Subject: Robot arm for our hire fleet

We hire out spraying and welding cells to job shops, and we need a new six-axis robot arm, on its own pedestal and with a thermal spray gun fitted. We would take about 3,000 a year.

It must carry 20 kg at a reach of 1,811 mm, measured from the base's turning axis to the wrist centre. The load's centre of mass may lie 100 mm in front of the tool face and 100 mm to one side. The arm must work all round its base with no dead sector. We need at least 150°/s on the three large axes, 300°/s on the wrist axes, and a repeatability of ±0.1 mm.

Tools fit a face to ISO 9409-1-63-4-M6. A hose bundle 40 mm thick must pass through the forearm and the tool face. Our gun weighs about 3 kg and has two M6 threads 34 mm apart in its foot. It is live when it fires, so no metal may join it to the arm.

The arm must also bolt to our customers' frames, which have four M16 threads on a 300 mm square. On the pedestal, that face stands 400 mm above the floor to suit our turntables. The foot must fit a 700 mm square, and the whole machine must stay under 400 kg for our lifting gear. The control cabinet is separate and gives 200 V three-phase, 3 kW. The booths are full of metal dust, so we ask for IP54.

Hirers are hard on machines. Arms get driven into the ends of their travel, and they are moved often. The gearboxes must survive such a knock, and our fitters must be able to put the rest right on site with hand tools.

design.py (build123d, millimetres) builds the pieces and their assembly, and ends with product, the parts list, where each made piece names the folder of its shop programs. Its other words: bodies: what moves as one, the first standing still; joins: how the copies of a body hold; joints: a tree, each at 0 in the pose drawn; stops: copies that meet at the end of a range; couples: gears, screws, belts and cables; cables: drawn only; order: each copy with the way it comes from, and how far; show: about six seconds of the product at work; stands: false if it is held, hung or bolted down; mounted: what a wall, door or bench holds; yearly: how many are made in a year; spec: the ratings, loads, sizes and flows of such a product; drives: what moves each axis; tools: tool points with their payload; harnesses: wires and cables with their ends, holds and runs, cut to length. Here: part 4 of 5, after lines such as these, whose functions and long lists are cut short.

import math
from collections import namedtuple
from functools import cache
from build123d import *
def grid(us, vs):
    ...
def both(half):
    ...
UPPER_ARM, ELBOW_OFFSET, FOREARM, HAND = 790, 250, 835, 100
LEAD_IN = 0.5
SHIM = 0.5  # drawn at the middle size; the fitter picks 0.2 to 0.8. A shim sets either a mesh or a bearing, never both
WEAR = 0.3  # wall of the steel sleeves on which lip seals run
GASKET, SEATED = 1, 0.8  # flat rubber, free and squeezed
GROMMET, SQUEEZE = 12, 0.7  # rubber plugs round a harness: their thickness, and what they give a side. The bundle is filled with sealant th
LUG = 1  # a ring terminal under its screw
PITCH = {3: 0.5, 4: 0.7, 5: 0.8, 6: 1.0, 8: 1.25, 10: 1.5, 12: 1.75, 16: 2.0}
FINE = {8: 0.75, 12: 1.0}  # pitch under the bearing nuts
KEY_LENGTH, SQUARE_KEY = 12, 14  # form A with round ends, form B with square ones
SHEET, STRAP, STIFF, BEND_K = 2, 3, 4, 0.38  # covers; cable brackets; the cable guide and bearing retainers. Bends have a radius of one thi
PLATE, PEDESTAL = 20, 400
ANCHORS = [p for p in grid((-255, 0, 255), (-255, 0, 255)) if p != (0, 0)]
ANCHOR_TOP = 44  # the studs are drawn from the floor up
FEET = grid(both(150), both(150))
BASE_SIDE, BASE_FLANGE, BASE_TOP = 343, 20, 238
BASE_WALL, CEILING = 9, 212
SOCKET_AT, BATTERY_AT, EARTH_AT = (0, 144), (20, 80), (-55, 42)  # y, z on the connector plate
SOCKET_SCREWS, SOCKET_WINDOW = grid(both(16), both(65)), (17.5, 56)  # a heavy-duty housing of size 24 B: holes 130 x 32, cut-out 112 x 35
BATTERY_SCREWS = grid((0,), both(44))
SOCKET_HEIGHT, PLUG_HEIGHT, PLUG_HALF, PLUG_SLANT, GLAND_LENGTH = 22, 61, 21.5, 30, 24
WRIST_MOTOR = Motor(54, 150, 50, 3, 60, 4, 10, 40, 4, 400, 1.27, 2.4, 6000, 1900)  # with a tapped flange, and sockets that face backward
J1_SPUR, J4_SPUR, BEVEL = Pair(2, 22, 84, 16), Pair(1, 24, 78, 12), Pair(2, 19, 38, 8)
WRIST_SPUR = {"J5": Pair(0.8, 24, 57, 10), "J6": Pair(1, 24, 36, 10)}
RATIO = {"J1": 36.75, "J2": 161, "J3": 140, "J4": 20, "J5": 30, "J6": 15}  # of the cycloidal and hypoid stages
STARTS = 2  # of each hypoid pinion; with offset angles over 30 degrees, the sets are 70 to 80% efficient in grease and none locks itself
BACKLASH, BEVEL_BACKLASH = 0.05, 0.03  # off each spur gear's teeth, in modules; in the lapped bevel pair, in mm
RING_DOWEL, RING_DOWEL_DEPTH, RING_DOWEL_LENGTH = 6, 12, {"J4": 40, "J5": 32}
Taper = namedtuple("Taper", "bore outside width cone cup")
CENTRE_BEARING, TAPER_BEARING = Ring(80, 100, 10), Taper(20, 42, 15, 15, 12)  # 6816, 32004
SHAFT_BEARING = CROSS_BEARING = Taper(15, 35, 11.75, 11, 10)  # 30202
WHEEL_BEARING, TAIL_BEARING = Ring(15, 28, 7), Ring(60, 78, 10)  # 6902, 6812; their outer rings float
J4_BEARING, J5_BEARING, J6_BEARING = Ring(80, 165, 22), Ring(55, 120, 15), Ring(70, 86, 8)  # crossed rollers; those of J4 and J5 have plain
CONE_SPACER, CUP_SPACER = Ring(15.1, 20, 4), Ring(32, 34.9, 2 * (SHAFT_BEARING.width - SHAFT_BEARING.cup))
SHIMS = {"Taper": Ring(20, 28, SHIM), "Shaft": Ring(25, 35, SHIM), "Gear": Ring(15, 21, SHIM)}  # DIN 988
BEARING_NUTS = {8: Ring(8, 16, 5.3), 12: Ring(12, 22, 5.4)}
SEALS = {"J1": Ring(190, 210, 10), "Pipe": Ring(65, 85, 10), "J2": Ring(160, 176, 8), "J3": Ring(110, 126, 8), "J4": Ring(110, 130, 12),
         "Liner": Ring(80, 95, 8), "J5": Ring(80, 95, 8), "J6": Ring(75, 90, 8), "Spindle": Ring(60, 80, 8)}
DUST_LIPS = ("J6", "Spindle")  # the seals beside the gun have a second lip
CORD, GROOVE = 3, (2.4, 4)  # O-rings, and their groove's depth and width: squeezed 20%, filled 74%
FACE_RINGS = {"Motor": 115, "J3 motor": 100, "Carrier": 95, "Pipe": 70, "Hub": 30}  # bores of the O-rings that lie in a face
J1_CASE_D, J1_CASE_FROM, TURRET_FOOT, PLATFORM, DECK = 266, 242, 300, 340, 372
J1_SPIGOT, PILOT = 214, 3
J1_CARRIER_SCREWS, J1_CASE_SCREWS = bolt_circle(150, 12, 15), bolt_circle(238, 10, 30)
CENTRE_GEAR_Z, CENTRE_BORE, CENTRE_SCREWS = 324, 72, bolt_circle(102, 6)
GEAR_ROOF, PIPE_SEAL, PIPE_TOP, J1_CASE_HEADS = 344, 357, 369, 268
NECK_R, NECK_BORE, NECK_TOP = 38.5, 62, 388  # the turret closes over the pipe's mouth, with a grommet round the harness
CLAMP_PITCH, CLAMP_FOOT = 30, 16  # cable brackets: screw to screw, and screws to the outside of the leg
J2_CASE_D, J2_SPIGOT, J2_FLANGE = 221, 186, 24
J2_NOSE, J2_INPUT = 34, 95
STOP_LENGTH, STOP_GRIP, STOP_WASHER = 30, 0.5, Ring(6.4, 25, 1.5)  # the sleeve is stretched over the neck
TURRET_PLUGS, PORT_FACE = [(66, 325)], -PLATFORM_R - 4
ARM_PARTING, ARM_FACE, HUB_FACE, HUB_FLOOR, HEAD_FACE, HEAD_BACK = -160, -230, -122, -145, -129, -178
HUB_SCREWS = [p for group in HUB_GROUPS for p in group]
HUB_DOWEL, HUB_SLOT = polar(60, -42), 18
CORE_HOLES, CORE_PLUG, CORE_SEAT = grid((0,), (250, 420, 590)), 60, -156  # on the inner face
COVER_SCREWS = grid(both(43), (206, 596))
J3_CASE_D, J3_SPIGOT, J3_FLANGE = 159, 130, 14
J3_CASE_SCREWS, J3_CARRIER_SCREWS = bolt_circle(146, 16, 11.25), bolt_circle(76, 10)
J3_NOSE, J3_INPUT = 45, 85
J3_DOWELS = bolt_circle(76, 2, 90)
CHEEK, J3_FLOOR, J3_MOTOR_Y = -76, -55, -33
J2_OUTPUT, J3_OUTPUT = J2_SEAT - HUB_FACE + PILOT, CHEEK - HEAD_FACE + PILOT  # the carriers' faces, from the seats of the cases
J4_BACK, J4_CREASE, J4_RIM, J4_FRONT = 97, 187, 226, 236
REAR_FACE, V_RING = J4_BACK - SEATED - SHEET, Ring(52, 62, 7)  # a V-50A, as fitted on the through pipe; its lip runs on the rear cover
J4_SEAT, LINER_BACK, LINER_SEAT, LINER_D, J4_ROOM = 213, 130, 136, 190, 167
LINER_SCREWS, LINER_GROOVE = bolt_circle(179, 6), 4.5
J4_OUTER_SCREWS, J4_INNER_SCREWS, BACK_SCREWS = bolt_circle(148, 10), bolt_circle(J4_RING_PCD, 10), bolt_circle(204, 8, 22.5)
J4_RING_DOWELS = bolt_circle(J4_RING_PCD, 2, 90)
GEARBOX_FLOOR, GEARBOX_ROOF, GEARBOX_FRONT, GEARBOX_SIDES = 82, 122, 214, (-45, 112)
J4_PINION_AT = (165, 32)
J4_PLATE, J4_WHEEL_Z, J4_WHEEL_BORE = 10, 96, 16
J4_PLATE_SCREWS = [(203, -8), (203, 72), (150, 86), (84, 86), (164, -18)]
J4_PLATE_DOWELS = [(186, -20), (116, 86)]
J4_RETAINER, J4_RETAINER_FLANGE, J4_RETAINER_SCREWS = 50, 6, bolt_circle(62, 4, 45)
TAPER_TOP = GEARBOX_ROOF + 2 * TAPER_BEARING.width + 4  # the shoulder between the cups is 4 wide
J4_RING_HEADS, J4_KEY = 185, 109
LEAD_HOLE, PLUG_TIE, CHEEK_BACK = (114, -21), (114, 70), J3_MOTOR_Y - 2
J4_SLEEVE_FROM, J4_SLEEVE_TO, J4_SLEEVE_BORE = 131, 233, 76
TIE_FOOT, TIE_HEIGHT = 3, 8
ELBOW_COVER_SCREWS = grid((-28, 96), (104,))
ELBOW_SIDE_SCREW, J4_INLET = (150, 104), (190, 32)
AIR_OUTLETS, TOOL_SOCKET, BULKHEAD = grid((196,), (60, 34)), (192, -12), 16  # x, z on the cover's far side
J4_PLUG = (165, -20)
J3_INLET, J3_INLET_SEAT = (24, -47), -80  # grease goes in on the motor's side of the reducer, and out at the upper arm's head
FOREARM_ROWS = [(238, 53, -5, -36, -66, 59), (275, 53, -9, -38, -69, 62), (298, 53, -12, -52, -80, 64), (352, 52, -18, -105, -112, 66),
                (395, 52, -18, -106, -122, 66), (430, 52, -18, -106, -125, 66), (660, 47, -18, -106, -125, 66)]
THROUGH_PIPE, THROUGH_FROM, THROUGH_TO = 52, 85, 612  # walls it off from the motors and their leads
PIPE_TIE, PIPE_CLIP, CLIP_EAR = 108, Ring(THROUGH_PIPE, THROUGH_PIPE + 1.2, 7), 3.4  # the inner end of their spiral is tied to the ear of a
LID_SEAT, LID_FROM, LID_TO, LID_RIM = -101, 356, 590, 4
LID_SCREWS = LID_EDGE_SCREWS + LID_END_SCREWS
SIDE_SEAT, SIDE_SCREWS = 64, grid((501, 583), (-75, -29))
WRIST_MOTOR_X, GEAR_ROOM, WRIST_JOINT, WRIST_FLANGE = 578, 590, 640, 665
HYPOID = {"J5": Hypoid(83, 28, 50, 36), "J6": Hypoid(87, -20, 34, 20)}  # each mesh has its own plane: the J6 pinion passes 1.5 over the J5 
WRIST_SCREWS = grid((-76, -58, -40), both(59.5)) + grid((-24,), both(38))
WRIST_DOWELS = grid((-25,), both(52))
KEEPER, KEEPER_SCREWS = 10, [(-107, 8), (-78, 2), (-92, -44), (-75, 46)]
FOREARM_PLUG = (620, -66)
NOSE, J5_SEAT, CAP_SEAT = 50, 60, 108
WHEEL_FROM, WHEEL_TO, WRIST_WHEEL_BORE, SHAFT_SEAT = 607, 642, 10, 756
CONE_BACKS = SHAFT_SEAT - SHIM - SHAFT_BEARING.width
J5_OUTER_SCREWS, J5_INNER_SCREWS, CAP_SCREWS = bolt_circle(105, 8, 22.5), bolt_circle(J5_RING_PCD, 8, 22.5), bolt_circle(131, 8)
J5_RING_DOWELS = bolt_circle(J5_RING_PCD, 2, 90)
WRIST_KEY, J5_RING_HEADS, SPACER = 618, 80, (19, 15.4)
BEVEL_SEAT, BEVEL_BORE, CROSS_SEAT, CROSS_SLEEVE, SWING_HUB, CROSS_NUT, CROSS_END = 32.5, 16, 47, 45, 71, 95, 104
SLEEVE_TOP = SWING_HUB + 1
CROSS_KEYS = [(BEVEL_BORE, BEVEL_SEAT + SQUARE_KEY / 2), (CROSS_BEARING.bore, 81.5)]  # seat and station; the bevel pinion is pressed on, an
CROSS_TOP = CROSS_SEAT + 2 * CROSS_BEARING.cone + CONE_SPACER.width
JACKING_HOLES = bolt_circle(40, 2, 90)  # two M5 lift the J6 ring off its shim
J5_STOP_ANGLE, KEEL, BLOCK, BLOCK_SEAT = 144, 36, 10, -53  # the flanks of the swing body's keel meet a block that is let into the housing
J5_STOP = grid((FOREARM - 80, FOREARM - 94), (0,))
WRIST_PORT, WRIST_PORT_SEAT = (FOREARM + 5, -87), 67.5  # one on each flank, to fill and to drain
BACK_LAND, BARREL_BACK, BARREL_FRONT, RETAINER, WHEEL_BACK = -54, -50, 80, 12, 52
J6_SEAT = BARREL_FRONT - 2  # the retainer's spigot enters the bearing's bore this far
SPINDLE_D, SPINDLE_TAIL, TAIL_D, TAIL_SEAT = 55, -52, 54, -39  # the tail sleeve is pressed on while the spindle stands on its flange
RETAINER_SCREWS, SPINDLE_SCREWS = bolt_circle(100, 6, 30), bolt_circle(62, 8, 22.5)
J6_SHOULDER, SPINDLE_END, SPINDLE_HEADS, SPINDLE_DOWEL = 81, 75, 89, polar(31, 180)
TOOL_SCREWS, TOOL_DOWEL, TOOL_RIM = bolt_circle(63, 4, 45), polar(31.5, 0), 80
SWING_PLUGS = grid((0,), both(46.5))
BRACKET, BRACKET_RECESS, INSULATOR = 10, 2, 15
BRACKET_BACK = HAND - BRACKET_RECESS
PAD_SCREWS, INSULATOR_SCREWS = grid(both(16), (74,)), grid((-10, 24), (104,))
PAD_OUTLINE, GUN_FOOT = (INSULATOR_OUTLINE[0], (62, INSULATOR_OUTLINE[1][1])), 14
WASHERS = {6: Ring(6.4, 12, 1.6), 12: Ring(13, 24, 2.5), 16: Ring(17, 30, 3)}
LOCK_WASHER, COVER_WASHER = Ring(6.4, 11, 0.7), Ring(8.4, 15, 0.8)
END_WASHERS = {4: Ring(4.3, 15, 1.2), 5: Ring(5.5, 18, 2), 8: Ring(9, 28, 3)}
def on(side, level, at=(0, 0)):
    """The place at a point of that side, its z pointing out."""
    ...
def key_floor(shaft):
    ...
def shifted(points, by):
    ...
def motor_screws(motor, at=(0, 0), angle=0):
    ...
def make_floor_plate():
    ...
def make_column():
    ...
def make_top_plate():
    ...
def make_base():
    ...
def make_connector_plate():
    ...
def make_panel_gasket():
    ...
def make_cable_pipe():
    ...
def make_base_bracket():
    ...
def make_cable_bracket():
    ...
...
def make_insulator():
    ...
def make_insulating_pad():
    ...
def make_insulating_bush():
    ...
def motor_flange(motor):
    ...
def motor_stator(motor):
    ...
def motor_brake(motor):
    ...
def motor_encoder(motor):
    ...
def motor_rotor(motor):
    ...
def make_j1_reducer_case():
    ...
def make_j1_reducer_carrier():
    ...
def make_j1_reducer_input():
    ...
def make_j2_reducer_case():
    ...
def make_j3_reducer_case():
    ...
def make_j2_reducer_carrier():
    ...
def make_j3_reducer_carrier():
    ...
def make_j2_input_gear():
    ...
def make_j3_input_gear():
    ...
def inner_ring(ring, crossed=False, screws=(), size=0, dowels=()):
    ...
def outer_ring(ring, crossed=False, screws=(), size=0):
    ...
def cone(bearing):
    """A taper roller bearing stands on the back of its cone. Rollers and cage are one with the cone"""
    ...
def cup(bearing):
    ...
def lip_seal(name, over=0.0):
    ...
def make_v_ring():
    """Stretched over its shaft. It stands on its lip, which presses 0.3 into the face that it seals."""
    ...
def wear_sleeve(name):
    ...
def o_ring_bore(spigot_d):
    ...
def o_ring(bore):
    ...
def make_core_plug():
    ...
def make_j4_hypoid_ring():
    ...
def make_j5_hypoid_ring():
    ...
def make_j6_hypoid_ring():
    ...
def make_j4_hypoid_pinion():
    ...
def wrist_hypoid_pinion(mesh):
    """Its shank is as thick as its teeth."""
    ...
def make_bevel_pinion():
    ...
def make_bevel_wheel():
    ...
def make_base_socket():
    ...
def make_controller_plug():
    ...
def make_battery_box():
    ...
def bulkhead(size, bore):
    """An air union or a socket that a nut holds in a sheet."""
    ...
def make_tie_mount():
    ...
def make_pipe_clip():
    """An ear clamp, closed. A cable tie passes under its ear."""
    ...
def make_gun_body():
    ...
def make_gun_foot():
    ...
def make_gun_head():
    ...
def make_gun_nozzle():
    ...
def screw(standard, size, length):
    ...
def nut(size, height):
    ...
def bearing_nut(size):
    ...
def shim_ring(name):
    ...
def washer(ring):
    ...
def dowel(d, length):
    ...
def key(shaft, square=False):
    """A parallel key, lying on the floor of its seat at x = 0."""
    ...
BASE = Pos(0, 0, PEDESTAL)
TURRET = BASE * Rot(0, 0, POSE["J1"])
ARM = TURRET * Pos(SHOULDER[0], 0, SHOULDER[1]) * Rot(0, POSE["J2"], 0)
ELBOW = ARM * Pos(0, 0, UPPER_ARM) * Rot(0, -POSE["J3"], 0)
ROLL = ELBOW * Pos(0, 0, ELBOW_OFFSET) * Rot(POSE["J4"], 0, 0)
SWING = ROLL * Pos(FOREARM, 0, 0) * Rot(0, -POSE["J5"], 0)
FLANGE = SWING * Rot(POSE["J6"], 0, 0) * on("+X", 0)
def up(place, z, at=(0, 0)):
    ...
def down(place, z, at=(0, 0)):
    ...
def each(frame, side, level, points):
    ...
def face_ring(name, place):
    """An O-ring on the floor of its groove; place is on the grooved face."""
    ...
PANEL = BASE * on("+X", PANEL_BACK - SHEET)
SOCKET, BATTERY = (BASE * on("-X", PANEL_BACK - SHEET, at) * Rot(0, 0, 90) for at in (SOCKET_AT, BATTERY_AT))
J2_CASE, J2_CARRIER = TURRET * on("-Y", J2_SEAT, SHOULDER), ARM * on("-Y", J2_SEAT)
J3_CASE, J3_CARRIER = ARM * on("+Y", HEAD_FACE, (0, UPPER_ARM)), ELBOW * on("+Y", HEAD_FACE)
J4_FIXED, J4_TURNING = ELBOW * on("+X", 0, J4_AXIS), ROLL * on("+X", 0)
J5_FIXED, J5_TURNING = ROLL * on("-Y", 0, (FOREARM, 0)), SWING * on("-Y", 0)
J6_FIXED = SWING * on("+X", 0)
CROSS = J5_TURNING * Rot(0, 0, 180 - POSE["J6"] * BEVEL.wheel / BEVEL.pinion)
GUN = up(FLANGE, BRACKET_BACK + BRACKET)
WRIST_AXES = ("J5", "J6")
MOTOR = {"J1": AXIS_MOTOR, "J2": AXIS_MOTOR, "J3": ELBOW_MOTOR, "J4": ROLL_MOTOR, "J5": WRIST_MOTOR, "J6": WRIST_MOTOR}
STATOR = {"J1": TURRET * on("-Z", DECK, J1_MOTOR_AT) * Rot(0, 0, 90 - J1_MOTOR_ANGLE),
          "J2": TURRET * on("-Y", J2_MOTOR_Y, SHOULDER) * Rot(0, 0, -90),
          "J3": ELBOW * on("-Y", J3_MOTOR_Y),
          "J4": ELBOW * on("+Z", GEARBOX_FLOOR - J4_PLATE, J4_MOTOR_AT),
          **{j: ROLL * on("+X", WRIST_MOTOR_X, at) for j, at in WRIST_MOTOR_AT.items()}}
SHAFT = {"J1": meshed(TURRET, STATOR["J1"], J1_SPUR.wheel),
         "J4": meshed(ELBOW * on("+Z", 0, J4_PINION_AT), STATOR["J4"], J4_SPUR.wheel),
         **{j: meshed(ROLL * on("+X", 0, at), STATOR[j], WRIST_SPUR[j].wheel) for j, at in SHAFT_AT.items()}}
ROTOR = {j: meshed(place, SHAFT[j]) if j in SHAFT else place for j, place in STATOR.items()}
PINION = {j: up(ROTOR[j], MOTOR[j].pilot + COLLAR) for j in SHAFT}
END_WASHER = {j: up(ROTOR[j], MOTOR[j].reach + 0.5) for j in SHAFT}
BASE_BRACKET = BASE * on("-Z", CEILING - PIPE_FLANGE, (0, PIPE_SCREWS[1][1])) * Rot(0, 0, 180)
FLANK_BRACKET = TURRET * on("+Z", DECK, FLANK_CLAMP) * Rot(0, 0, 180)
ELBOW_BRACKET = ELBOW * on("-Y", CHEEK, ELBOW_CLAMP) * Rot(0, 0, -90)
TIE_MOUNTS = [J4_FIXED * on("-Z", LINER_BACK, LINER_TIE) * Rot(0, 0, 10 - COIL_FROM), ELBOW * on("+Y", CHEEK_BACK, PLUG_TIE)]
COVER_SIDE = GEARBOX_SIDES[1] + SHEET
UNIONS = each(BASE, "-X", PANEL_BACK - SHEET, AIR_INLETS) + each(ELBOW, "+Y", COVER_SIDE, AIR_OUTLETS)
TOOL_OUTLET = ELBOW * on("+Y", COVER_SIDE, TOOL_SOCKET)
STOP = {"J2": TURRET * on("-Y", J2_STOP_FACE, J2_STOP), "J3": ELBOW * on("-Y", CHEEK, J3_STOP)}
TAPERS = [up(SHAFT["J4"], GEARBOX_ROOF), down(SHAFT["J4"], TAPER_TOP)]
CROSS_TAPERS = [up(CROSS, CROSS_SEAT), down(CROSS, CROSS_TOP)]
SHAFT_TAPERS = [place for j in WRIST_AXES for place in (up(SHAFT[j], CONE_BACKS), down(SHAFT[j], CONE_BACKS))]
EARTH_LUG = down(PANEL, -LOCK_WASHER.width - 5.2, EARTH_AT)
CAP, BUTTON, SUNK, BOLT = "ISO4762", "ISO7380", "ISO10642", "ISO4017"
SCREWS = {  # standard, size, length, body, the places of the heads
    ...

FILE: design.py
    "J3 grease plug": (CAP, 8, 10, "elbow", each(ELBOW, "-Z", J3_INLET_SEAT, [J3_INLET])),
    "J3 stop screw": (CAP, 6, 70, "elbow", [up(STOP["J3"], STOP_LENGTH + STOP_WASHER.width)]),
    "Elbow bracket screw": (CAP, 6, 12, "elbow", each(ELBOW_BRACKET, "+Z", STRAP, grid(both(CLAMP_PITCH / 2), (0,)))),
    "J4 outer screw": (CAP, 5, 25, "elbow", each(J4_FIXED, "-Z", J4_SEAT - J4_BEARING.width + 5, J4_OUTER_SCREWS)),
    "J4 retainer screw": (CAP, 5, 16, "elbow", each(ELBOW, "-Z", GEARBOX_ROOF - J4_RETAINER_FLANGE, shifted(J4_RETAINER_SCREWS, J4_PINION_AT))),
    "J4 plate screw": (CAP, 6, 20, "elbow", each(ELBOW, "-Z", GEARBOX_FLOOR - J4_PLATE, J4_PLATE_SCREWS)),
    "J4 grease plug": (BUTTON, 6, 8, "elbow", each(ELBOW, "+Z", ELBOW_OFFSET + 108, [J4_PLUG]) + each(ELBOW, "-Z", GEARBOX_FLOOR - J4_PLATE, [J4_INLET])),
    "Liner screw": (CAP, 5, 16, "elbow", each(J4_FIXED, "-Z", LINER_BACK, LINER_SCREWS)),
    "Liner tie screw": (BUTTON, 5, 10, "elbow", [up(TIE_MOUNTS[0], TIE_FOOT)]),
    "Plug tie screw": (BUTTON, 5, 10, "elbow", [up(TIE_MOUNTS[1], TIE_FOOT)]),
    "Rear cover screw": (BUTTON, 5, 12, "elbow", each(J4_FIXED, "-Z", REAR_FACE, BACK_SCREWS)),
    "Elbow cover screw": (BUTTON, 5, 12, "elbow", each(ELBOW, "+X", GEARBOX_FRONT + SHEET, ELBOW_COVER_SCREWS) + each(ELBOW, "+Y", COVER_SIDE, [ELBOW_SIDE_SCREW])),
    "J4 inner screw": (CAP, 5, 40, "forearm", each(J4_TURNING, "-Z", J4_RING_HEADS, J4_INNER_SCREWS)),
    "Forearm cover screw": (CAP, 4, 12, "forearm", each(ROLL, "-Y", LID_SEAT - LID_RIM, LID_SCREWS)),
    "Side plate screw": (BUTTON, 4, 10, "forearm", each(ROLL, "+Z", SIDE_SEAT + SEATED + SHEET, SIDE_SCREWS) + each(ROLL, "-Z", -SIDE_SEAT - SEATED - SHEET, SIDE_SCREWS)),
    "Wrist grease plug": (BUTTON, 8, 10, "forearm", each(ROLL, "+Z", FOREARM_ROWS[-1][-1], [FOREARM_PLUG])),
    "Wrist screw": (CAP, 5, 35, "forearm", each(ROLL, "+X", WRIST_FLANGE, WRIST_SCREWS)),
    "Hypoid grease plug": (BUTTON, 6, 6, "forearm", each(ROLL, "+Z", WRIST_PORT_SEAT, [WRIST_PORT]) + each(ROLL, "-Z", -WRIST_PORT_SEAT, [WRIST_PORT])),
    "Keeper screw": (CAP, 5, 20, "forearm", each(ROLL, "-X", WRIST_JOINT - KEEPER, KEEPER_SCREWS)),
    "J5 outer screw": (CAP, 5, 20, "forearm", each(J5_FIXED, "+Z", J5_SEAT + J5_BEARING.width - 5, J5_OUTER_SCREWS)),
    "J5 stop screw": (BUTTON, 6, 20, "forearm", each(ROLL, "+Y", BLOCK_SEAT + BLOCK, J5_STOP)),
    "Wrist cap screw": (CAP, 4, 10, "forearm", each(J5_FIXED, "+Z", CAP_SEAT + 3, CAP_SCREWS)),
    "J5 inner screw": (SUNK, 5, 30, "swing", each(J5_TURNING, "+Z", J5_RING_HEADS, J5_INNER_SCREWS)),
    "J6 retainer screw": (CAP, 4, 20, "swing", each(J6_FIXED, "+Z", BARREL_FRONT + RETAINER, RETAINER_SCREWS)),
    "J6 grease plug": (CAP, 6, 8, "swing", each(J6_FIXED, "-Z", BACK_LAND, SWING_PLUGS)),
    "Spindle screw": (CAP, 4, 45, "flange", each(FLANGE, "+Z", SPINDLE_HEADS, SPINDLE_SCREWS)),
    "Tool screw": (CAP, 6, 16, "flange", each(GUN, "+Z", 0, TOOL_SCREWS)),
    "Pad screw": (CAP, 5, 20, "flange", each(FLANGE, "-Z", BRACKET_BACK, PAD_SCREWS)),
    "Insulator screw": (CAP, 6, 55, "flange", each(FLANGE, "-Z", BRACKET_BACK - INSULATOR - WASHERS[6].width, INSULATOR_SCREWS)),
}


def screws(name):
    return [place * screw(*SCREWS[name][:3]) for place in SCREWS[name][4]]


if __name__ == "__main__":
    bracket, mount, side_plate, side_gasket, core_plug = make_cable_bracket(), make_tie_mount(), make_side_plate(), make_side_gasket(), make_core_plug()
    spacer, cup_spacer, clamp_tube, bush, union = make_shaft_spacer(), make_cup_spacer(), make_clamp_tube(), make_insulating_bush(), bulkhead(12, 6)
    assembly = Compound(children=[
        Location() * make_floor_plate(),  # Floor plate-1
        Pos(0, 0, PLATE) * make_column(),  # Column-1
        up(BASE, -PLATE) * make_top_plate(),  # Top plate-1
        *[place * dowel(16, ANCHOR_TOP) for place in each(Location(), "+Z", 0, ANCHORS)],  # Anchor stud
        *[place * washer(WASHERS[16]) for place in each(Location(), "+Z", PLATE, ANCHORS)],  # Anchor washer
        *[place * nut(16, 14.8) for place in each(Location(), "+Z", PLATE + WASHERS[16].width, ANCHORS)],  # Anchor nut
        *[place * washer(WASHERS[16]) for place in each(BASE, "+Z", BASE_FLANGE, FEET)],  # Base washer
        BASE * make_base(),  # Base-1
        PANEL * make_connector_plate(),  # Connector plate-1
        up(PANEL, SHEET) * make_panel_gasket(),  # Panel gasket-1
        SOCKET * make_base_socket(),  # Base socket-1
        up(SOCKET, SOCKET_HEIGHT) * make_controller_plug(),  # Controller plug-1
        BATTERY * make_battery_box(),  # Battery box-1
        down(PANEL, 0, EARTH_AT) * washer(LOCK_WASHER),  # Earth lock washer-1
        down(PANEL, -LOCK_WASHER.width, EARTH_AT) * nut(6, 5.2),  # Earth nut-1
        up(EARTH_LUG, LUG) * nut(6, 5.2),  # Earth nut-2
        up(PANEL, SHEET, EARTH_AT) * nut(6, 5.2),  # Earth nut-3
        *[place * union for place in UNIONS],  # Air union
        *[down(place, -SHEET) * nut(12, 6) for place in UNIONS],  # Union nut
        TOOL_OUTLET * bulkhead(16, 10),  # Tool socket-1
        down(TOOL_OUTLET, -SHEET) * nut(16, 8),  # Socket nut-1
        up(BASE, CEILING) * make_cable_pipe(),  # Cable pipe-1
        face_ring("Pipe", BASE * on("-Z", CEILING)),  # Pipe O-ring-1
        face_ring("Carrier", up(BASE, BASE_TOP - PILOT)),  # Carrier O-ring-1
        BASE_BRACKET * make_base_bracket(),  # Base bracket-1
        BASE * make_j1_reducer_carrier(),  # J1 reducer carrier-1
        TURRET * make_j1_reducer_case(),  # J1 reducer case-1
        SHAFT["J1"] * make_j1_reducer_input(),  # J1 reducer input-1
        down(TURRET, J1_CASE_FROM + SEALS["J1"].width) * lip_seal("J1"),  # J1 seal-1
        up(TURRET, TURRET_FOOT + 5) * o_ring(o_ring_bore(J1_SPIGOT)),  # J1 O-ring-1
        up(SHAFT["J1"], CENTRE_GEAR_Z) * make_centre_gear(),  # Centre gear-1
        up(SHAFT["J1"], GEAR_ROOF) * inner_ring(CENTRE_BEARING),  # Centre bearing inner-1
        up(TURRET, GEAR_ROOF) * outer_ring(CENTRE_BEARING),  # Centre bearing outer-1
        up(TURRET, PIPE_SEAL) * lip_seal("Pipe"),  # Pipe seal-1
        TURRET * make_turret(),  # Turret-1
        up(TURRET, NECK_TOP - GROMMET) * make_j1_grommet(),  # J1 grommet-1
        *[face_ring("Motor", down(STATOR[j], 0)) for j in ("J1", "J2")],  # Motor O-ring
        TURRET * make_motor_hood(),  # Motor hood-1
        TURRET * make_cable_guide(),  # Cable guide-1
        TURRET * on("-Y", PORT_FACE) * make_type_plate(),  # Type plate-1
        STOP["J2"] * make_j2_stop_post(),  # J2 stop post-1
        STOP["J2"] * make_j2_stop_sleeve(),  # J2 stop sleeve-1
        up(STOP["J2"], STOP_LENGTH) * washer(STOP_WASHER),  # J2 stop washer-1
        FLANK_BRACKET * bracket,  # Cable bracket-1
        PINION["J1"] * make_j1_pinion(),  # J1 pinion-1
        J2_CASE * make_j2_reducer_case(),  # J2 reducer case-1
        J2_CARRIER * make_j2_reducer_carrier(),  # J2 reducer carrier-1
        ROTOR["J2"] * make_j2_input_gear(),  # J2 reducer input-1
        up(J2_CASE, J2_NOSE - SEALS["J2"].width) * lip_seal("J2"),  # J2 seal-1
        up(J2_CASE, -5) * o_ring(o_ring_bore(J2_SPIGOT)),  # J2 O-ring-1
        up(J2_CARRIER, J2_OUTPUT - 15, HUB_DOWEL) * dowel(10, 45),  # Hub dowel-1
        ARM * make_upper_arm(),  # Upper arm-1
        face_ring("Hub", ARM * on("+Y", HUB_FACE - PILOT)),  # Hub O-ring-1
        *[place * core_plug for place in each(ARM, "+Y", CORE_SEAT, CORE_HOLES)],  # Core plug
        ARM * on("-Y", ARM_FACE) * make_arm_cover(),  # Arm cover-1
        *[place * washer(COVER_WASHER) for place in each(ARM, "-Y", ARM_FACE - STRAP, COVER_SCREWS)],  # Cover lock washer
        J3_CASE * make_j3_reducer_case(),  # J3 reducer case-1
        J3_CARRIER * make_j3_reducer_carrier(),  # J3 reducer carrier-1
        ROTOR["J3"] * make_j3_input_gear(),  # J3 reducer input-1
        up(J3_CASE, J3_NOSE - SEALS["J3"].width) * lip_seal("J3"),  # J3 seal-1
        up(J3_CASE, -5) * o_ring(o_ring_bore(J3_SPIGOT)),  # J3 O-ring-1
        ELBOW * make_elbow_casing(),  # Elbow casing-1
        face_ring("Carrier", ELBOW * on("-Y", CHEEK + PILOT)),  # Carrier O-ring-2
        face_ring("J3 motor", down(STATOR["J3"], 0)),  # J3 motor O-ring-1
        ELBOW * on("+Y", J3_FLOOR) * make_j3_load_ring(),  # J3 load ring-1
        *[up(J3_CARRIER, J3_OUTPUT - 14, at) * dowel(8, 30) for at in J3_DOWELS],  # J3 dowel
        ELBOW * on("+X", GEARBOX_FRONT) * make_elbow_cover(),  # Elbow cover-1
        up(J4_FIXED, REAR_FACE) * make_rear_cover(),  # Rear cover-1
        up(J4_FIXED, REAR_FACE + SHEET) * make_rear_gasket(),  # Rear gasket-1
        down(J4_TURNING, REAR_FACE) * make_v_ring(),  # Rear seal-1
        up(ELBOW, GEARBOX_FLOOR, LEAD_HOLE) * make_lead_grommet(),  # Lead grommet-1
        ELBOW_BRACKET * bracket,  # Cable bracket-2
        STOP["J3"] * make_stop_buffer(),  # Stop buffer-1
        STOP["J3"] * make_j3_stop_sleeve(),  # J3 stop sleeve-1
        up(STOP["J3"], STOP_LENGTH) * washer(STOP_WASHER),  # J3 stop washer-1
        *[down(ELBOW, GEARBOX_FLOOR + 8, at) * dowel(5, 16) for at in J4_PLATE_DOWELS],  # J4 plate dowel
        up(ELBOW, GEARBOX_FLOOR - J4_PLATE) * make_j4_motor_plate(),  # J4 motor plate-1
        PINION["J4"] * make_j4_pinion(),  # J4 pinion-1
        up(SHAFT["J4"], J4_WHEEL_Z) * make_j4_wheel(),  # J4 wheel-1
        up(SHAFT["J4"], J4_KEY, (key_floor(J4_WHEEL_BORE), 0)) * key(J4_WHEEL_BORE),  # J4 key-1
        down(SHAFT["J4"], J4_WHEEL_Z) * washer(WASHERS[12]),  # Shaft washer-1
        down(SHAFT["J4"], J4_WHEEL_Z - WASHERS[12].width) * bearing_nut(12),  # Shaft nut-1
        SHAFT["J4"] * make_j4_hypoid_pinion(),  # J4 hypoid pinion-1
        *[place * cone(TAPER_BEARING) for place in TAPERS],  # Taper bearing inner
        *[place * cup(TAPER_BEARING) for place in TAPERS],  # Taper bearing outer
        up(SHAFT["J4"], TAPER_TOP) * shim_ring("Taper"),  # Taper shim-1
        up(ELBOW, GEARBOX_ROOF, J4_PINION_AT) * make_j4_retainer(),  # J4 retainer-1
        J4_TURNING * make_j4_hypoid_ring(),  # J4 hypoid ring-1
        up(J4_TURNING, J4_SEAT - J4_BEARING.width - SHIM) * make_j4_ring_shim(),  # J4 ring shim-1
        *[down(J4_TURNING, J4_SEAT + RING_DOWEL_DEPTH, at) * dowel(RING_DOWEL, RING_DOWEL_LENGTH["J4"]) for at in J4_RING_DOWELS],  # J4 ring dowel
        down(J4_TURNING, J4_SEAT) * inner_ring(J4_BEARING, True, tuple(J4_INNER_SCREWS), 5, tuple(J4_RING_DOWELS)),  # J4 bearing inner-1
        down(J4_FIXED, J4_SEAT) * outer_ring(J4_BEARING, True, tuple(J4_OUTER_SCREWS), 5),  # J4 bearing outer-1
        up(J4_FIXED, J4_FRONT - SEALS["J4"].width) * lip_seal("J4", WEAR),  # J4 seal-1
        down(J4_TURNING, J4_FRONT - 3) * wear_sleeve("J4"),  # J4 wear sleeve-1
        up(J4_FIXED, LINER_SEAT) * make_j4_liner(),  # J4 liner-1
        up(J4_FIXED, LINER_SEAT + LINER_GROOVE) * o_ring(o_ring_bore(J4_ROOM)),  # J4 O-ring-1
        *[place * mount for place in TIE_MOUNTS],  # Tie mount
        down(J4_FIXED, LINER_SEAT + 2 * LINER_GROOVE) * lip_seal("Liner"),  # Liner seal-1
        J4_TURNING * make_j4_sleeve(),  # J4 sleeve-1
        up(J4_TURNING, THROUGH_FROM) * make_through_pipe(),  # Through pipe-1
        up(J4_TURNING, J4_SLEEVE_FROM) * make_pipe_collar(),  # Pipe collar-1
        up(J4_TURNING, PIPE_TIE - PIPE_CLIP.width / 2) * make_pipe_clip(),  # Pipe clip-1
        ROLL * make_forearm(),  # Forearm-1
        ROLL * make_forearm_cover(),  # Forearm cover-1
        ROLL * on("-Y", LID_SEAT + SEATED) * make_cover_gasket(),  # Cover gasket-1
        *[up(ROLL, z) * side_plate for z in (SIDE_SEAT + SEATED, -SIDE_SEAT - SEATED - SHEET)],  # Side plate
        *[up(ROLL, z) * side_gasket for z in (SIDE_SEAT, -SIDE_SEAT - GASKET)],  # Side gasket

        *[up(J4_TURNING, WRIST_JOINT - 8, at) * dowel(5, 16) for at in WRIST_DOWELS],  # Wrist dowel
        PINION["J5"] * make_j5_pinion(),  # J5 pinion-1
        up(SHAFT["J5"], WHEEL_FROM) * make_j5_wheel(),  # J5 wheel-1
        PINION["J6"] * make_wrist_pinion(),  # Wrist pinion-1
        up(SHAFT["J6"], WHEEL_FROM) * make_wrist_wheel(),  # Wrist wheel-1
        *[up(SHAFT[j], WRIST_KEY, (key_floor(WRIST_WHEEL_BORE), 0)) * key(WRIST_WHEEL_BORE) for j in WRIST_AXES],  # Wrist key
        *[down(SHAFT[j], WHEEL_FROM) * bearing_nut(8) for j in WRIST_AXES],  # Wrist nut
        *[up(SHAFT[j], WHEEL_TO) * inner_ring(WHEEL_BEARING) for j in WRIST_AXES],  # Wheel bearing inner
        *[up(SHAFT[j], WHEEL_TO) * outer_ring(WHEEL_BEARING) for j in WRIST_AXES],  # Wheel bearing outer
        *[up(SHAFT[j], WHEEL_TO + WHEEL_BEARING.width) * spacer for j in WRIST_AXES],  # Shaft spacer
        *[up(SHAFT[j], WRIST_JOINT + SHIM) * clamp_tube for j in WRIST_AXES],  # Clamp tube
        *[up(SHAFT[j], CONE_BACKS - CUP_SPACER.width / 2) * cup_spacer for j in WRIST_AXES],  # Cup spacer
        *[place * cone(SHAFT_BEARING) for place in SHAFT_TAPERS],  # Shaft bearing inner
        *[place * cup(SHAFT_BEARING) for place in SHAFT_TAPERS],  # Shaft bearing outer
        *[up(SHAFT[j], x) * shim_ring("Shaft") for x in (SHAFT_SEAT - SHIM, WRIST_JOINT) for j in WRIST_AXES],  # Shaft shim
        up(J4_TURNING, WRIST_JOINT - KEEPER) * make_bearing_keeper(),  # Bearing keeper-1
        SHAFT["J5"] * wrist_hypoid_pinion(HYPOID["J5"]),  # J5 hypoid pinion-1
        SHAFT["J6"] * wrist_hypoid_pinion(HYPOID["J6"]),  # J6 hypoid pinion-1
        ROLL * make_wrist_housing(),  # Wrist housing-1
        ROLL * on("+Y", BLOCK_SEAT) * make_j5_stop_block(),  # J5 stop block-1
        up(J5_FIXED, CAP_SEAT) * make_wrist_cap(),  # Wrist cap-1
        down(J5_FIXED, NOSE + SEALS["J5"].width) * lip_seal("J5", WEAR),  # J5 seal-1
        down(J5_TURNING, J5_SEAT - LEAD_IN) * wear_sleeve("J5"),  # J5 wear sleeve-1
        up(J5_FIXED, J5_SEAT) * outer_ring(J5_BEARING, True, tuple(J5_OUTER_SCREWS), 5),  # J5 bearing outer-1
        up(J5_TURNING, J5_SEAT) * inner_ring(J5_BEARING, True, tuple(J5_INNER_SCREWS), 5, tuple(J5_RING_DOWELS)),  # J5 bearing inner-1
        J5_TURNING * make_j5_hypoid_ring(),  # J5 hypoid ring-1
        up(J5_TURNING, J5_SEAT + J5_BEARING.width) * make_j5_ring_shim(),  # J5 ring shim-1
        *[up(J5_TURNING, J5_SEAT - RING_DOWEL_DEPTH, at) * dowel(RING_DOWEL, RING_DOWEL_LENGTH["J5"]) for at in J5_RING_DOWELS],  # J5 ring dowel
        J5_TURNING * make_cross_sleeve(),  # Cross sleeve-1
        up(J5_TURNING, SLEEVE_TOP) * make_cross_shim(),  # Cross shim-1
        SWING * make_swing_body(),  # Swing body-1
        CROSS * make_cross_shaft(),  # Cross shaft-1
        CROSS * make_j6_hypoid_ring(),  # J6 hypoid ring-1
        CROSS * make_bevel_pinion(),  # Bevel pinion-1
        *[up(CROSS * Rot(0, 0, turn), z, (key_floor(d), 0)) * key(CROSS_BEARING.bore, True) for (d, z), turn in grid(CROSS_KEYS, (0, 180))],  # Cross key
        *[up(CROSS, z) * shim_ring("Gear") for z in (CROSS_SEAT - SHIM, CROSS_TOP)],  # Gear shim
        *[place * cone(CROSS_BEARING) for place in CROSS_TAPERS],  # Cross bearing inner
        *[place * cup(CROSS_BEARING) for place in CROSS_TAPERS],  # Cross bearing outer
        up(CROSS, CROSS_SEAT + CROSS_BEARING.cone) * make_cone_spacer(),  # Cone spacer-1
        up(CROSS, CROSS_NUT) * washer(WASHERS[12]),  # Shaft washer-2
        up(CROSS, CROSS_NUT + WASHERS[12].width) * bearing_nut(12),  # Shaft nut-2
        FLANGE * make_bevel_wheel(),  # Bevel wheel-1
        up(FLANGE, WHEEL_BACK) * make_bevel_shim(),  # Bevel shim-1
        FLANGE * make_j6_spindle(),  # J6 spindle-1
        up(FLANGE, WHEEL_BACK - 8, SPINDLE_DOWEL) * dowel(4, 40),  # Spindle dowel-1
        down(FLANGE, J6_SEAT) * inner_ring(J6_BEARING, True),  # J6 bearing inner-1
        down(J6_FIXED, J6_SEAT) * outer_ring(J6_BEARING, True),  # J6 bearing outer-1
        down(J6_FIXED, J6_SEAT - J6_BEARING.width) * make_j6_shim(),  # J6 shim-1
        up(J6_FIXED, BARREL_FRONT) * make_j6_retainer(),  # J6 retainer-1
        up(J6_FIXED, BARREL_FRONT + RETAINER - SEALS["J6"].width) * lip_seal("J6"),  # J6 seal-1
        FLANGE * make_tail_sleeve(),  # Tail sleeve-1
        up(FLANGE, TAIL_SEAT) * inner_ring(TAIL_BEARING),  # Tail bearing inner-1
        up(J6_FIXED, TAIL_SEAT) * outer_ring(TAIL_BEARING),  # Tail bearing outer-1
        down(J6_FIXED, BARREL_BACK + SEALS["Spindle"].width) * lip_seal("Spindle"),  # Spindle seal-1
        FLANGE * make_tool_flange(),  # Tool flange-1
        up(FLANGE, HAND - 7, TOOL_DOWEL) * dowel(6, 14),  # Tool dowel-1
        up(FLANGE, BRACKET_BACK) * make_gun_bracket(),  # Gun bracket-1
        up(FLANGE, BRACKET_BACK - INSULATOR) * make_insulator(),  # Insulator-1
        *[place * washer(WASHERS[6]) for place in each(FLANGE, "-Z", BRACKET_BACK - INSULATOR, INSULATOR_SCREWS)],  # Insulator washer
        GUN * make_insulating_pad(),  # Insulating pad-1
        *[down(GUN, INSULATOR, at) * bush for at in INSULATOR_SCREWS],  # Insulating bush
        GUN * make_gun_foot(),  # Gun foot-1
        GUN * make_gun_body(),  # Gun body-1
        GUN * make_gun_head(),  # Gun head-1
        GUN * make_gun_nozzle(),  # Gun nozzle-1
        STATOR["J1"] * motor_stator(MOTOR["J1"]),  # J1 motor stator-1
        ROTOR["J1"] * motor_rotor(MOTOR["J1"]),  # J1 motor rotor-1
        STATOR["J1"] * motor_brake(MOTOR["J1"]),  # J1 motor brake-1
        STATOR["J1"] * motor_encoder(MOTOR["J1"]),  # J1 motor encoder-1
        END_WASHER["J1"] * washer(END_WASHERS[MOTOR["J1"].end_screw]),  # J1 end washer-1
        STATOR["J2"] * motor_stator(MOTOR["J2"]),  # J2 motor stator-1
        ROTOR["J2"] * motor_rotor(MOTOR["J2"]),  # J2 motor rotor-1
        STATOR["J2"] * motor_brake(MOTOR["J2"]),  # J2 motor brake-1
        STATOR["J2"] * motor_encoder(MOTOR["J2"]),  # J2 motor encoder-1
        STATOR["J3"] * motor_stator(MOTOR["J3"]),  # J3 motor stator-1
        ROTOR["J3"] * motor_rotor(MOTOR["J3"]),  # J3 motor rotor-1
        STATOR["J3"] * motor_brake(MOTOR["J3"]),  # J3 motor brake-1
        STATOR["J3"] * motor_encoder(MOTOR["J3"]),  # J3 motor encoder-1
        STATOR["J4"] * motor_stator(MOTOR["J4"]),  # J4 motor stator-1
        ROTOR["J4"] * motor_rotor(MOTOR["J4"]),  # J4 motor rotor-1
        STATOR["J4"] * motor_brake(MOTOR["J4"]),  # J4 motor brake-1
        STATOR["J4"] * motor_encoder(MOTOR["J4"]),  # J4 motor encoder-1
        END_WASHER["J4"] * washer(END_WASHERS[MOTOR["J4"].end_screw]),  # J4 end washer-1
        STATOR["J5"] * motor_stator(MOTOR["J5"]),  # J5 motor stator-1
        ROTOR["J5"] * motor_rotor(MOTOR["J5"]),  # J5 motor rotor-1
        STATOR["J5"] * motor_brake(MOTOR["J5"]),  # J5 motor brake-1
        STATOR["J5"] * motor_encoder(MOTOR["J5"]),  # J5 motor encoder-1
        END_WASHER["J5"] * washer(END_WASHERS[MOTOR["J5"].end_screw]),  # J5 end washer-1
        STATOR["J6"] * motor_stator(MOTOR["J6"]),  # J6 motor stator-1
        ROTOR["J6"] * motor_rotor(MOTOR["J6"]),  # J6 motor rotor-1
        STATOR["J6"] * motor_brake(MOTOR["J6"]),  # J6 motor brake-1
        STATOR["J6"] * motor_encoder(MOTOR["J6"]),  # J6 motor encoder-1
        END_WASHER["J6"] * washer(END_WASHERS[MOTOR["J6"].end_screw]),  # J6 end washer-1
        *screws("Base screw"),  # Base screw
        *screws("Datum screw"),  # Datum screw
        *screws("Panel screw"),  # Panel screw
        *screws("Socket screw"),  # Socket screw
        *screws("Earth bolt"),  # Earth bolt
        *screws("Base earth screw"),  # Base earth screw
        *screws("Pipe screw"),  # Pipe screw
        *screws("J1 carrier screw"),  # J1 carrier screw
        *screws("J1 case screw"),  # J1 case screw
        *screws("Centre gear screw"),  # Centre gear screw
        *screws("J1 end screw"),  # J1 end screw
        *screws("J4 end screw"),  # J4 end screw
        *screws("J5 end screw"),  # J5 end screw
        *screws("J6 end screw"),  # J6 end screw
        *screws("J2 end screw"),  # J2 end screw
        *screws("J3 end screw"),  # J3 end screw
        *screws("J1 motor screw"),  # J1 motor screw
        *screws("J2 motor screw"),  # J2 motor screw
        *screws("J3 motor screw"),  # J3 motor screw
        *screws("J4 motor screw"),  # J4 motor screw
        *screws("J5 motor screw"),  # J5 motor screw
        *screws("J6 motor screw"),  # J6 motor screw
        *screws("J2 case screw"),  # J2 case screw
        *screws("J1 grease plug"),  # J1 grease plug
        *screws("J2 grease plug"),  # J2 grease plug
        *screws("Type plate screw"),  # Type plate screw
        *screws("J2 stop screw"),  # J2 stop screw
        *screws("Guide screw"),  # Guide screw
        *screws("Flank screw"),  # Flank screw
        *screws("Hood screw"),  # Hood screw
        *screws("Hub screw"),  # Hub screw
        *screws("Arm grease plug"),  # Arm grease plug
        *screws("Arm cover screw"),  # Arm cover screw
        *screws("Arm earth screw"),  # Arm earth screw
        *screws("J3 case screw"),  # J3 case screw
        *screws("J3 carrier screw"),  # J3 carrier screw
        *screws("J3 grease plug"),  # J3 grease plug
        *screws("J3 stop screw"),  # J3 stop screw
        *screws("Elbow bracket screw"),  # Elbow bracket screw
        *screws("J4 outer screw"),  # J4 outer screw
        *screws("J4 retainer screw"),  # J4 retainer screw
        *screws("J4 plate screw"),  # J4 plate screw
        *screws("J4 grease plug"),  # J4 grease plug
        *screws("Liner screw"),  # Liner screw
        *screws("Liner tie screw"),  # Liner tie screw
        *screws("Plug tie screw"),  # Plug tie screw
        *screws("Rear cover screw"),  # Rear cover screw
        *screws("Elbow cover screw"),  # Elbow cover screw
        *screws("J4 inner screw"),  # J4 inner screw
        *screws("Forearm cover screw"),  # Forearm cover screw
        *screws("Side plate screw"),  # Side plate screw
        *screws("Wrist grease plug"),  # Wrist grease plug
        *screws("Wrist screw"),  # Wrist screw
        *screws("Hypoid grease plug"),  # Hypoid grease plug
        *screws("Keeper screw"),  # Keeper screw
        *screws("J5 outer screw"),  # J5 outer screw
        *screws("J5 stop screw"),  # J5 stop screw
        *screws("Wrist cap screw"),  # Wrist cap screw
        *screws("J5 inner screw"),  # J5 inner screw
        *screws("J6 retainer screw"),  # J6 retainer screw
        *screws("J6 grease plug"),  # J6 grease plug
        *screws("Spindle screw"),  # Spindle screw
        *screws("Tool screw"),  # Tool screw
        *screws("Pad screw"),  # Pad screw
        *screws("Insulator screw"),  # Insulator screw
    ])


# ================================================================ product
def point(place, *at):
    return [round(v, 4) for v in (place * Pos(*(at or (0, 0, 0)))).position]


def way(place, *along):
    return [round(v, 7) for v in (place * Pos(*(along or (0, 0, 1)))).position - place.position]


def copies(name, count=None):
    return [f"{name}-{k + 1}" for k in range(count or len(SCREWS[name][4]))]


def ones(*names):
    return [n if n[0] == "@" or n.rpartition("-")[2].isdigit() else f"{n}-1" for n in names]


YELLOW, GREY, DARK = "#f0d80f paint", "#b2b2b4 paint", "#4b4a4e paint"
GEAR_STEEL, CAST_ALLOY, BAR_ALLOY = "case-hardening steel 16MnCr5", "aluminium A356", "aluminium 6061-T6"
MADE = [
    ("mild steel S235", GREY, ["Floor plate", "Column", "Top plate"]),
    ("cast iron", DARK, ["Base"]),
    ("cast iron", YELLOW, ["Turret"]),
    ("ductile iron", YELLOW, ["Upper arm"]),
    (CAST_ALLOY, YELLOW, ["Elbow casing", "Forearm", "Forearm cover", "Wrist housing", "Swing body"]),
    (BAR_ALLOY, YELLOW, ["Wrist cap", "J6 retainer"]),
    (BAR_ALLOY, "aluminium", ["J4 motor plate", "J4 liner", "Clamp tube", "Gun bracket"]),
    ("ABS", "#f0d80f plastic", ["Motor hood"]),
    ("steel DC01", YELLOW, ["Elbow cover", "Side plate", "Type plate"]),
    ("galvanised steel DX51D", DARK, ["Rear cover"]),  # the V-ring's track is left bare
    ("steel DC01", "zinc steel", ["Connector plate"]),
    ("structural steel S355", YELLOW, ["Cable guide", "Cable bracket", "Arm cover", "J5 stop block"]),
    ("structural steel S355", "zinc steel", ["Base bracket", "J3 load ring", "Bearing keeper"]),
    ("stainless steel 304", "steel", ["J4 ring shim", "J5 ring shim", "J6 shim", "Bevel shim", "Cross shim", "Through pipe"]),
    (GEAR_STEEL, "steel", ["J1 pinion", "Centre gear", "J4 pinion", "J4 wheel", "J5 pinion", "J5 wheel", "Wrist pinion", "Wrist wheel"]),
    ("alloy steel 42CrMo4", "steel", ["Cross shaft", "J6 spindle"]),
    ("steel C45", "blackened steel", ["Stop buffer", "Tool flange"]),
    ("steel C45", YELLOW, ["J2 stop post"]),
    ("steel C45", "steel", ["Cable pipe", "J4 sleeve", "J4 retainer", "Cross sleeve", "Cup spacer", "Cone spacer"]),
    ("bearing steel 100Cr6", "steel", ["Tail sleeve"]),
    ("mild steel S235", "steel", ["Shaft spacer"]),
    ("TPE", "#f0d80f plastic", ["J2 stop sleeve"]),  # both sleeves: polyurethane, 95 Shore A
    ("TPE", "black plastic", ["J3 stop sleeve"]),
    ("rubber NBR", "black rubber", ["Panel gasket", "Cover gasket", "Side gasket", "Rear gasket", "Pipe collar", "J1 grommet", "Lead grommet"]),
    ("phenolic laminate", "#4a2a28 plastic", ["Insulator", "Insulating pad", "Insulating bush"]),
]


def bought(name, grams, finish="steel", material="steel", threads=()):
    return {"bought": name, "grams": round(grams, 1), "finish": finish, "material": material, **({"threads": list(threads)} if threads else {})}


def thread(points, size, start, end, male=False, pitch=PITCH):
    return [{"male": male, "d": size, "pitch": pitch[size], "from": [*p, start], "to": [*p, end]} for p in points]


def motor_pieces(j):
    motor = MOTOR[j]
    name = f"{j} AC servo motor 200 V {motor.watts} W, {motor.torque} N m at {motor.amps} A, {motor.rpm} rpm top speed, with shaft seal, 90 V spring brake and absolute encoder"
    flange = thread(motor_screws(motor), motor.screw, 0, -motor_flange(motor)) if motor is WRIST_MOTOR else ()
    return {f"{j} motor stator": bought(name, 0.55 * motor.grams, "black paint", threads=flange),
            f"{j} motor rotor": bought(name, 0.22 * motor.grams, threads=thread([(0, 0)], motor.end_screw, motor.reach, motor.reach - 2.5 * motor.end_screw)),
            f"{j} motor brake": bought(name, 0.19 * motor.grams, "black paint"),
            f"{j} motor encoder": bought(name, 0.04 * motor.grams, "#b3201c plastic", "PBT-GF30")}


def bearing_pieces(piece, kind, ring, grams):
    name, inner = f"{kind} {ring.bore} x {ring.outside} x {ring.width}", 0.65 if isinstance(ring, Taper) else 0.4  # a cone carries the rollers
    return {f"{piece} inner": bought(name, inner * grams), f"{piece} outer": bought(name, (1 - inner) * grams)}


REDUCER = {"J1": f"hollow cycloidal reducer size 120C, {RATIO['J1']}:1, 1176 N m, with main bearings for 3920 N m of tilt",
           "J2": f"cycloidal reducer size 125N, {RATIO['J2']}:1, 1225 N m, with main bearings and input gear",
           "J3": f"cycloidal reducer size 42N, {RATIO['J3']}:1 with the motor on the carrier, 412 N m, with main bearings and input gear",
           **{j: f"lapped high-ratio hypoid reducer set, {RATIO[j]}:1, {STARTS} starts" for j in ("J4", "J5", "J6")}}
CONNECTOR = "modular heavy-duty connector set, size 24 B, 83 contacts, 500 V: bulkhead socket with locking levers, and hood plug with two glands"  # the levers that lock the two are not drawn
GUN_NAME = "thermal spray gun, machine mounted"
BEVEL_NAME = f"ground bevel gear of a pair lapped to {BEVEL_BACKLASH} mm backlash, bored to order, module {BEVEL.module}"
PAINTED_OVER = ("Hypoid grease plug", "J5 stop screw", "J2 stop screw", "Spindle seal")  # of the seal, the back of its steel case
BOUGHT = {
    **{name: {"bought": f"{s[0]} M{s[1]}x{s[2]}", "finish": YELLOW if name in PAINTED_OVER else "zinc steel" if s[0] == BOLT or s[3] == "flange" else "blackened steel"}
       for name, s in SCREWS.items()},
    "Anchor stud": bought("bonded anchor stud M16, its part above the floor", 68, "zinc steel", threads=thread([(0, 0)], 16, 0, ANCHOR_TOP, True)), "Anchor nut": {"bought": "ISO4032 M16"},
    "Anchor washer": {"bought": "ISO7089 M16"}, "Base washer": {"bought": "ISO7089 M16", "finish": "blackened steel"}, "Shaft washer": {"bought": "ISO7089 M12"},
    "Earth nut": {"bought": "ISO4032 M6"},
    **{name: bought(f"self-locking bearing nut M{size} x {FINE[size]}", size - 2, threads=thread([(0, 0)], size, 0, BEARING_NUTS[size].width, pitch=FINE))
       for name, size in (("Shaft nut", 12), ("Wrist nut", 8))},
    **{f"{name} shim": bought(f"shim ring DIN 988 {s.bore} x {s.outside} x {s.width}", (s.outside ** 2 - s.bore ** 2) / 325) for name, s in SHIMS.items()},
    **{f"{j} wear sleeve": bought(f"hardened wear sleeve for a {SEALS[j].bore} mm shaft", SEALS[j].bore * SEALS[j].width / 125) for j in ("J4", "J5")},
    "Rear seal": bought("V-ring lip seal V-50A", 5, "black rubber", "rubber NBR"),
    "Core plug": bought(f"steel cup plug {CORE_PLUG} mm", 43, YELLOW),
    "Hub dowel": {"bought": "ISO2338 10x45", "finish": "blackened steel"}, "Wrist dowel": {"bought": "ISO2338 5x16"},
    "Spindle dowel": {"bought": "ISO2338 4x40"}, "Tool dowel": {"bought": "ISO2338 6x14"}, "J4 plate dowel": {"bought": "ISO2338 5x16"},
    "J3 dowel": bought("hardened dowel pin ISO 8734 8 x 30", 11.8),
    **{f"{j} ring dowel": bought(f"hardened dowel pin ISO 8734 {RING_DOWEL} x {length}", RING_DOWEL ** 2 * length / 163) for j, length in RING_DOWEL_LENGTH.items()},
    **{f"{j} O-ring": {"bought": f"ORING {o_ring_bore(d)}x{CORD}"} for j, d in (("J1", J1_SPIGOT), ("J2", J2_SPIGOT), ("J3", J3_SPIGOT), ("J4", J4_ROOM))},
    **{f"{name} O-ring": {"bought": f"ORING {bore}x{CORD}"} for name, bore in FACE_RINGS.items()},
    **{f"{j} end washer": bought(f"large washer {w.bore} x {w.outside} x {w.width}", w.outside ** 2 * w.width / 180) for j in SHAFT for w in [END_WASHERS[MOTOR[j].end_screw]]},
    **{f"{j} stop washer": bought("large washer {} x {} x {}".format(*STOP_WASHER), 5.4, finish) for j, finish in (("J2", YELLOW), ("J3", "blackened steel"))},
    **{f"{name} key": bought(f"parallel key DIN 6885 A {w} x {w} x {KEY_LENGTH}", w * w / 11) for name, w in (("J4", 5), ("Wrist", 3))},
    "Cross key": bought(f"parallel key DIN 6885 B 5 x 5 x {SQUARE_KEY}", 2.7),
    **{f"{name} seal": bought(f"radial lip seal {s.bore} x {s.outside} x {s.width}" + " with dust lip" * (name in DUST_LIPS), s.outside * s.width / 24,
                              YELLOW if f"{name} seal" in PAINTED_OVER else "black rubber", "rubber NBR") for name, s in SEALS.items()},
    **{name: piece for j in MOTOR for name, piece in motor_pieces(j).items()},
    **bearing_pieces("Centre bearing", "ball bearing 6816,", CENTRE_BEARING, 150),
    **bearing_pieces("Taper bearing", "taper roller bearing 32004,", TAPER_BEARING, 100),
    **bearing_pieces("Cross bearing", "taper roller bearing 30202,", CROSS_BEARING, 55),
    **bearing_pieces("Shaft bearing", "taper roller bearing 30202,", SHAFT_BEARING, 55),
    **bearing_pieces("Wheel bearing", "ball bearing 6902,", WHEEL_BEARING, 16),
    **bearing_pieces("Tail bearing", "ball bearing 6812,", TAIL_BEARING, 105),
    **bearing_pieces("J4 bearing", "crossed roller bearing RU124, plain holes in both rings, two slots to order,", J4_BEARING, 2610),
    **bearing_pieces("J5 bearing", "crossed roller bearing CRBE 05515 B, plain holes in both rings, two slots to order,", J5_BEARING, 1000),
    **bearing_pieces("J6 bearing", "crossed roller bearing RA7008,", J6_BEARING, 100),
    "J1 reducer case": bought(REDUCER["J1"], 8500, "black paint"),
    "J1 reducer carrier": bought(REDUCER["J1"], 10000, "blackened steel", threads=thread(J1_CARRIER_SCREWS, 12, BASE_TOP - PILOT, BASE_TOP - PILOT + 25)),
    "J1 reducer input": bought(REDUCER["J1"], 1000, threads=thread(CENTRE_SCREWS, 6, CENTRE_GEAR_Z, CENTRE_GEAR_Z - 13)),
    "J2 reducer case": bought(REDUCER["J2"], 4500, "blackened steel"),
    "J2 reducer carrier": bought(REDUCER["J2"], 9400, threads=thread(HUB_SCREWS, 10, J2_OUTPUT, J2_OUTPUT - 23)),
    "J2 reducer input": bought(REDUCER["J2"], 450),
    "J3 reducer case": bought(REDUCER["J3"], 2400, "blackened steel"),
    "J3 reducer carrier": bought(REDUCER["J3"], 3900, threads=thread(J3_CARRIER_SCREWS, 8, J3_OUTPUT, J3_OUTPUT - 20)),
    "J3 reducer input": bought(REDUCER["J3"], 260),
    "J4 hypoid ring": bought(REDUCER["J4"], 950),
    "J4 hypoid pinion": bought(REDUCER["J4"], 240, threads=thread([(0, 0)], 12, J4_WHEEL_Z - 11, J4_WHEEL_Z + 0.5, True, FINE)),
    "J5 hypoid ring": bought(REDUCER["J5"], 500),
    "J6 hypoid ring": bought(REDUCER["J6"], 240, threads=thread(JACKING_HOLES, 5, HYPOID["J6"].face, J5_RING_HEADS + 1)),
    **{f"{j} hypoid pinion": bought(REDUCER[j], 245, threads=thread([(0, 0)], 8, WHEEL_FROM - 7, WHEEL_FROM + 0.5, True, FINE)) for j in WRIST_AXES},
    "Bevel pinion": bought(f"{BEVEL_NAME}, {BEVEL.pinion} teeth", 65),
    "Bevel wheel": bought(f"{BEVEL_NAME}, {BEVEL.wheel} teeth", 470, threads=thread(SPINDLE_SCREWS, 4, WHEEL_BACK, WHEEL_BACK - 10)),
    "Base socket": bought(CONNECTOR, 380, "#77777c paint", "aluminium", thread(SOCKET_SCREWS, 4, 0, 7)),
    "Controller plug": bought(CONNECTOR, 620, "#77777c paint", "aluminium"),
    "Battery box": bought("battery box 6 V with lid, four 1.5 V cells, 0.5 A fuse, blocking diode and brass inserts", 190, "black plastic", "ABS", thread(BATTERY_SCREWS, 4, 0, 7)),
    "Air union": bought("push-in bulkhead union for 6 mm hose", 22, "nickel", "brass", thread([(0, 0)], 12, 0, -BULKHEAD, True)),
    "Tool socket": bought("M12 feed-through socket, 12 pins, 30 V", 35, "nickel", "brass", thread([(0, 0)], 16, 0, -BULKHEAD, True)),
    "Union nut": {"bought": "ISO4035 M12"}, "Socket nut": {"bought": "ISO4035 M16"}, "Insulator washer": {"bought": "ISO7089 M6"},
    "Earth lock washer": bought("toothed lock washer DIN 6798 A 6.4", 0.4, "zinc steel"),
    "Cover lock washer": bought("toothed lock washer DIN 6798 A 8.4", 0.8, "blackened steel"),  # bites through the paint and earths the cover
    "Pipe clip": bought(f"stepless stainless ear clamp for {THROUGH_PIPE} mm, band {PIPE_CLIP.width} x 0.6", 6, material="stainless steel 304"),
    "Tie mount": bought("screw-down cable tie mount", 3, "white plastic", "PA6"),
    "Gun body": bought(GUN_NAME, 1800, "#33333a plastic", "aluminium"),
    "Gun foot": bought(GUN_NAME, 110, "aluminium", "aluminium", thread(INSULATOR_SCREWS, 6, INSULATOR, INSULATOR + GUN_FOOT)),
    "Gun head": bought(GUN_NAME, 700, "brass", "brass"), "Gun nozzle": bought(GUN_NAME, 220),
}
PIECES = {**{name: {"folder": name.lower().replace(" ", "_"), "material": material, "finish": finish} for material, finish, names in MADE for name in names}, **BOUGHT}
PIECES["Cross shaft"]["threads"] = thread([(0, 0)], 12, CROSS_NUT, CROSS_END, True, FINE)

SPURS = {"J1": (J1_SPUR, "Centre gear-1", 1), "J4": (J4_SPUR, "J4 wheel-1", -1), "J5": (WRIST_SPUR["J5"], "J5 wheel-1", -1), "J6": (WRIST_SPUR["J6"], "Wrist wheel-1", -1)}
BODIES = {
    "base": ones("Floor plate", "Column", "Top plate", "Base", "Connector plate", "Base socket", "Controller plug", "Battery box", "Earth nut", "Cable pipe",
                 "Panel gasket", "Base bracket", "J1 reducer carrier", *copies("Air union", 2), *copies("Union nut", 2)),
    "turret": ones("Turret", "J1 reducer case", "J1 seal", "J1 O-ring", "Centre bearing outer", "Pipe seal", "Motor hood", "Cable guide", "Cable bracket",
                   "J2 reducer case", "J2 seal", "J2 O-ring", "Type plate", "J2 stop post", "J2 stop sleeve", "J2 stop washer", "J1 grommet", *copies("Motor O-ring", 2)),
    "upper arm": ones("Upper arm", "Arm cover", "J2 reducer carrier", "Hub dowel", "J3 reducer case", "J3 seal", "J3 O-ring", "Hub O-ring", *copies("Core plug", len(CORE_HOLES)),
                      *copies("Cover lock washer", len(COVER_SCREWS))),
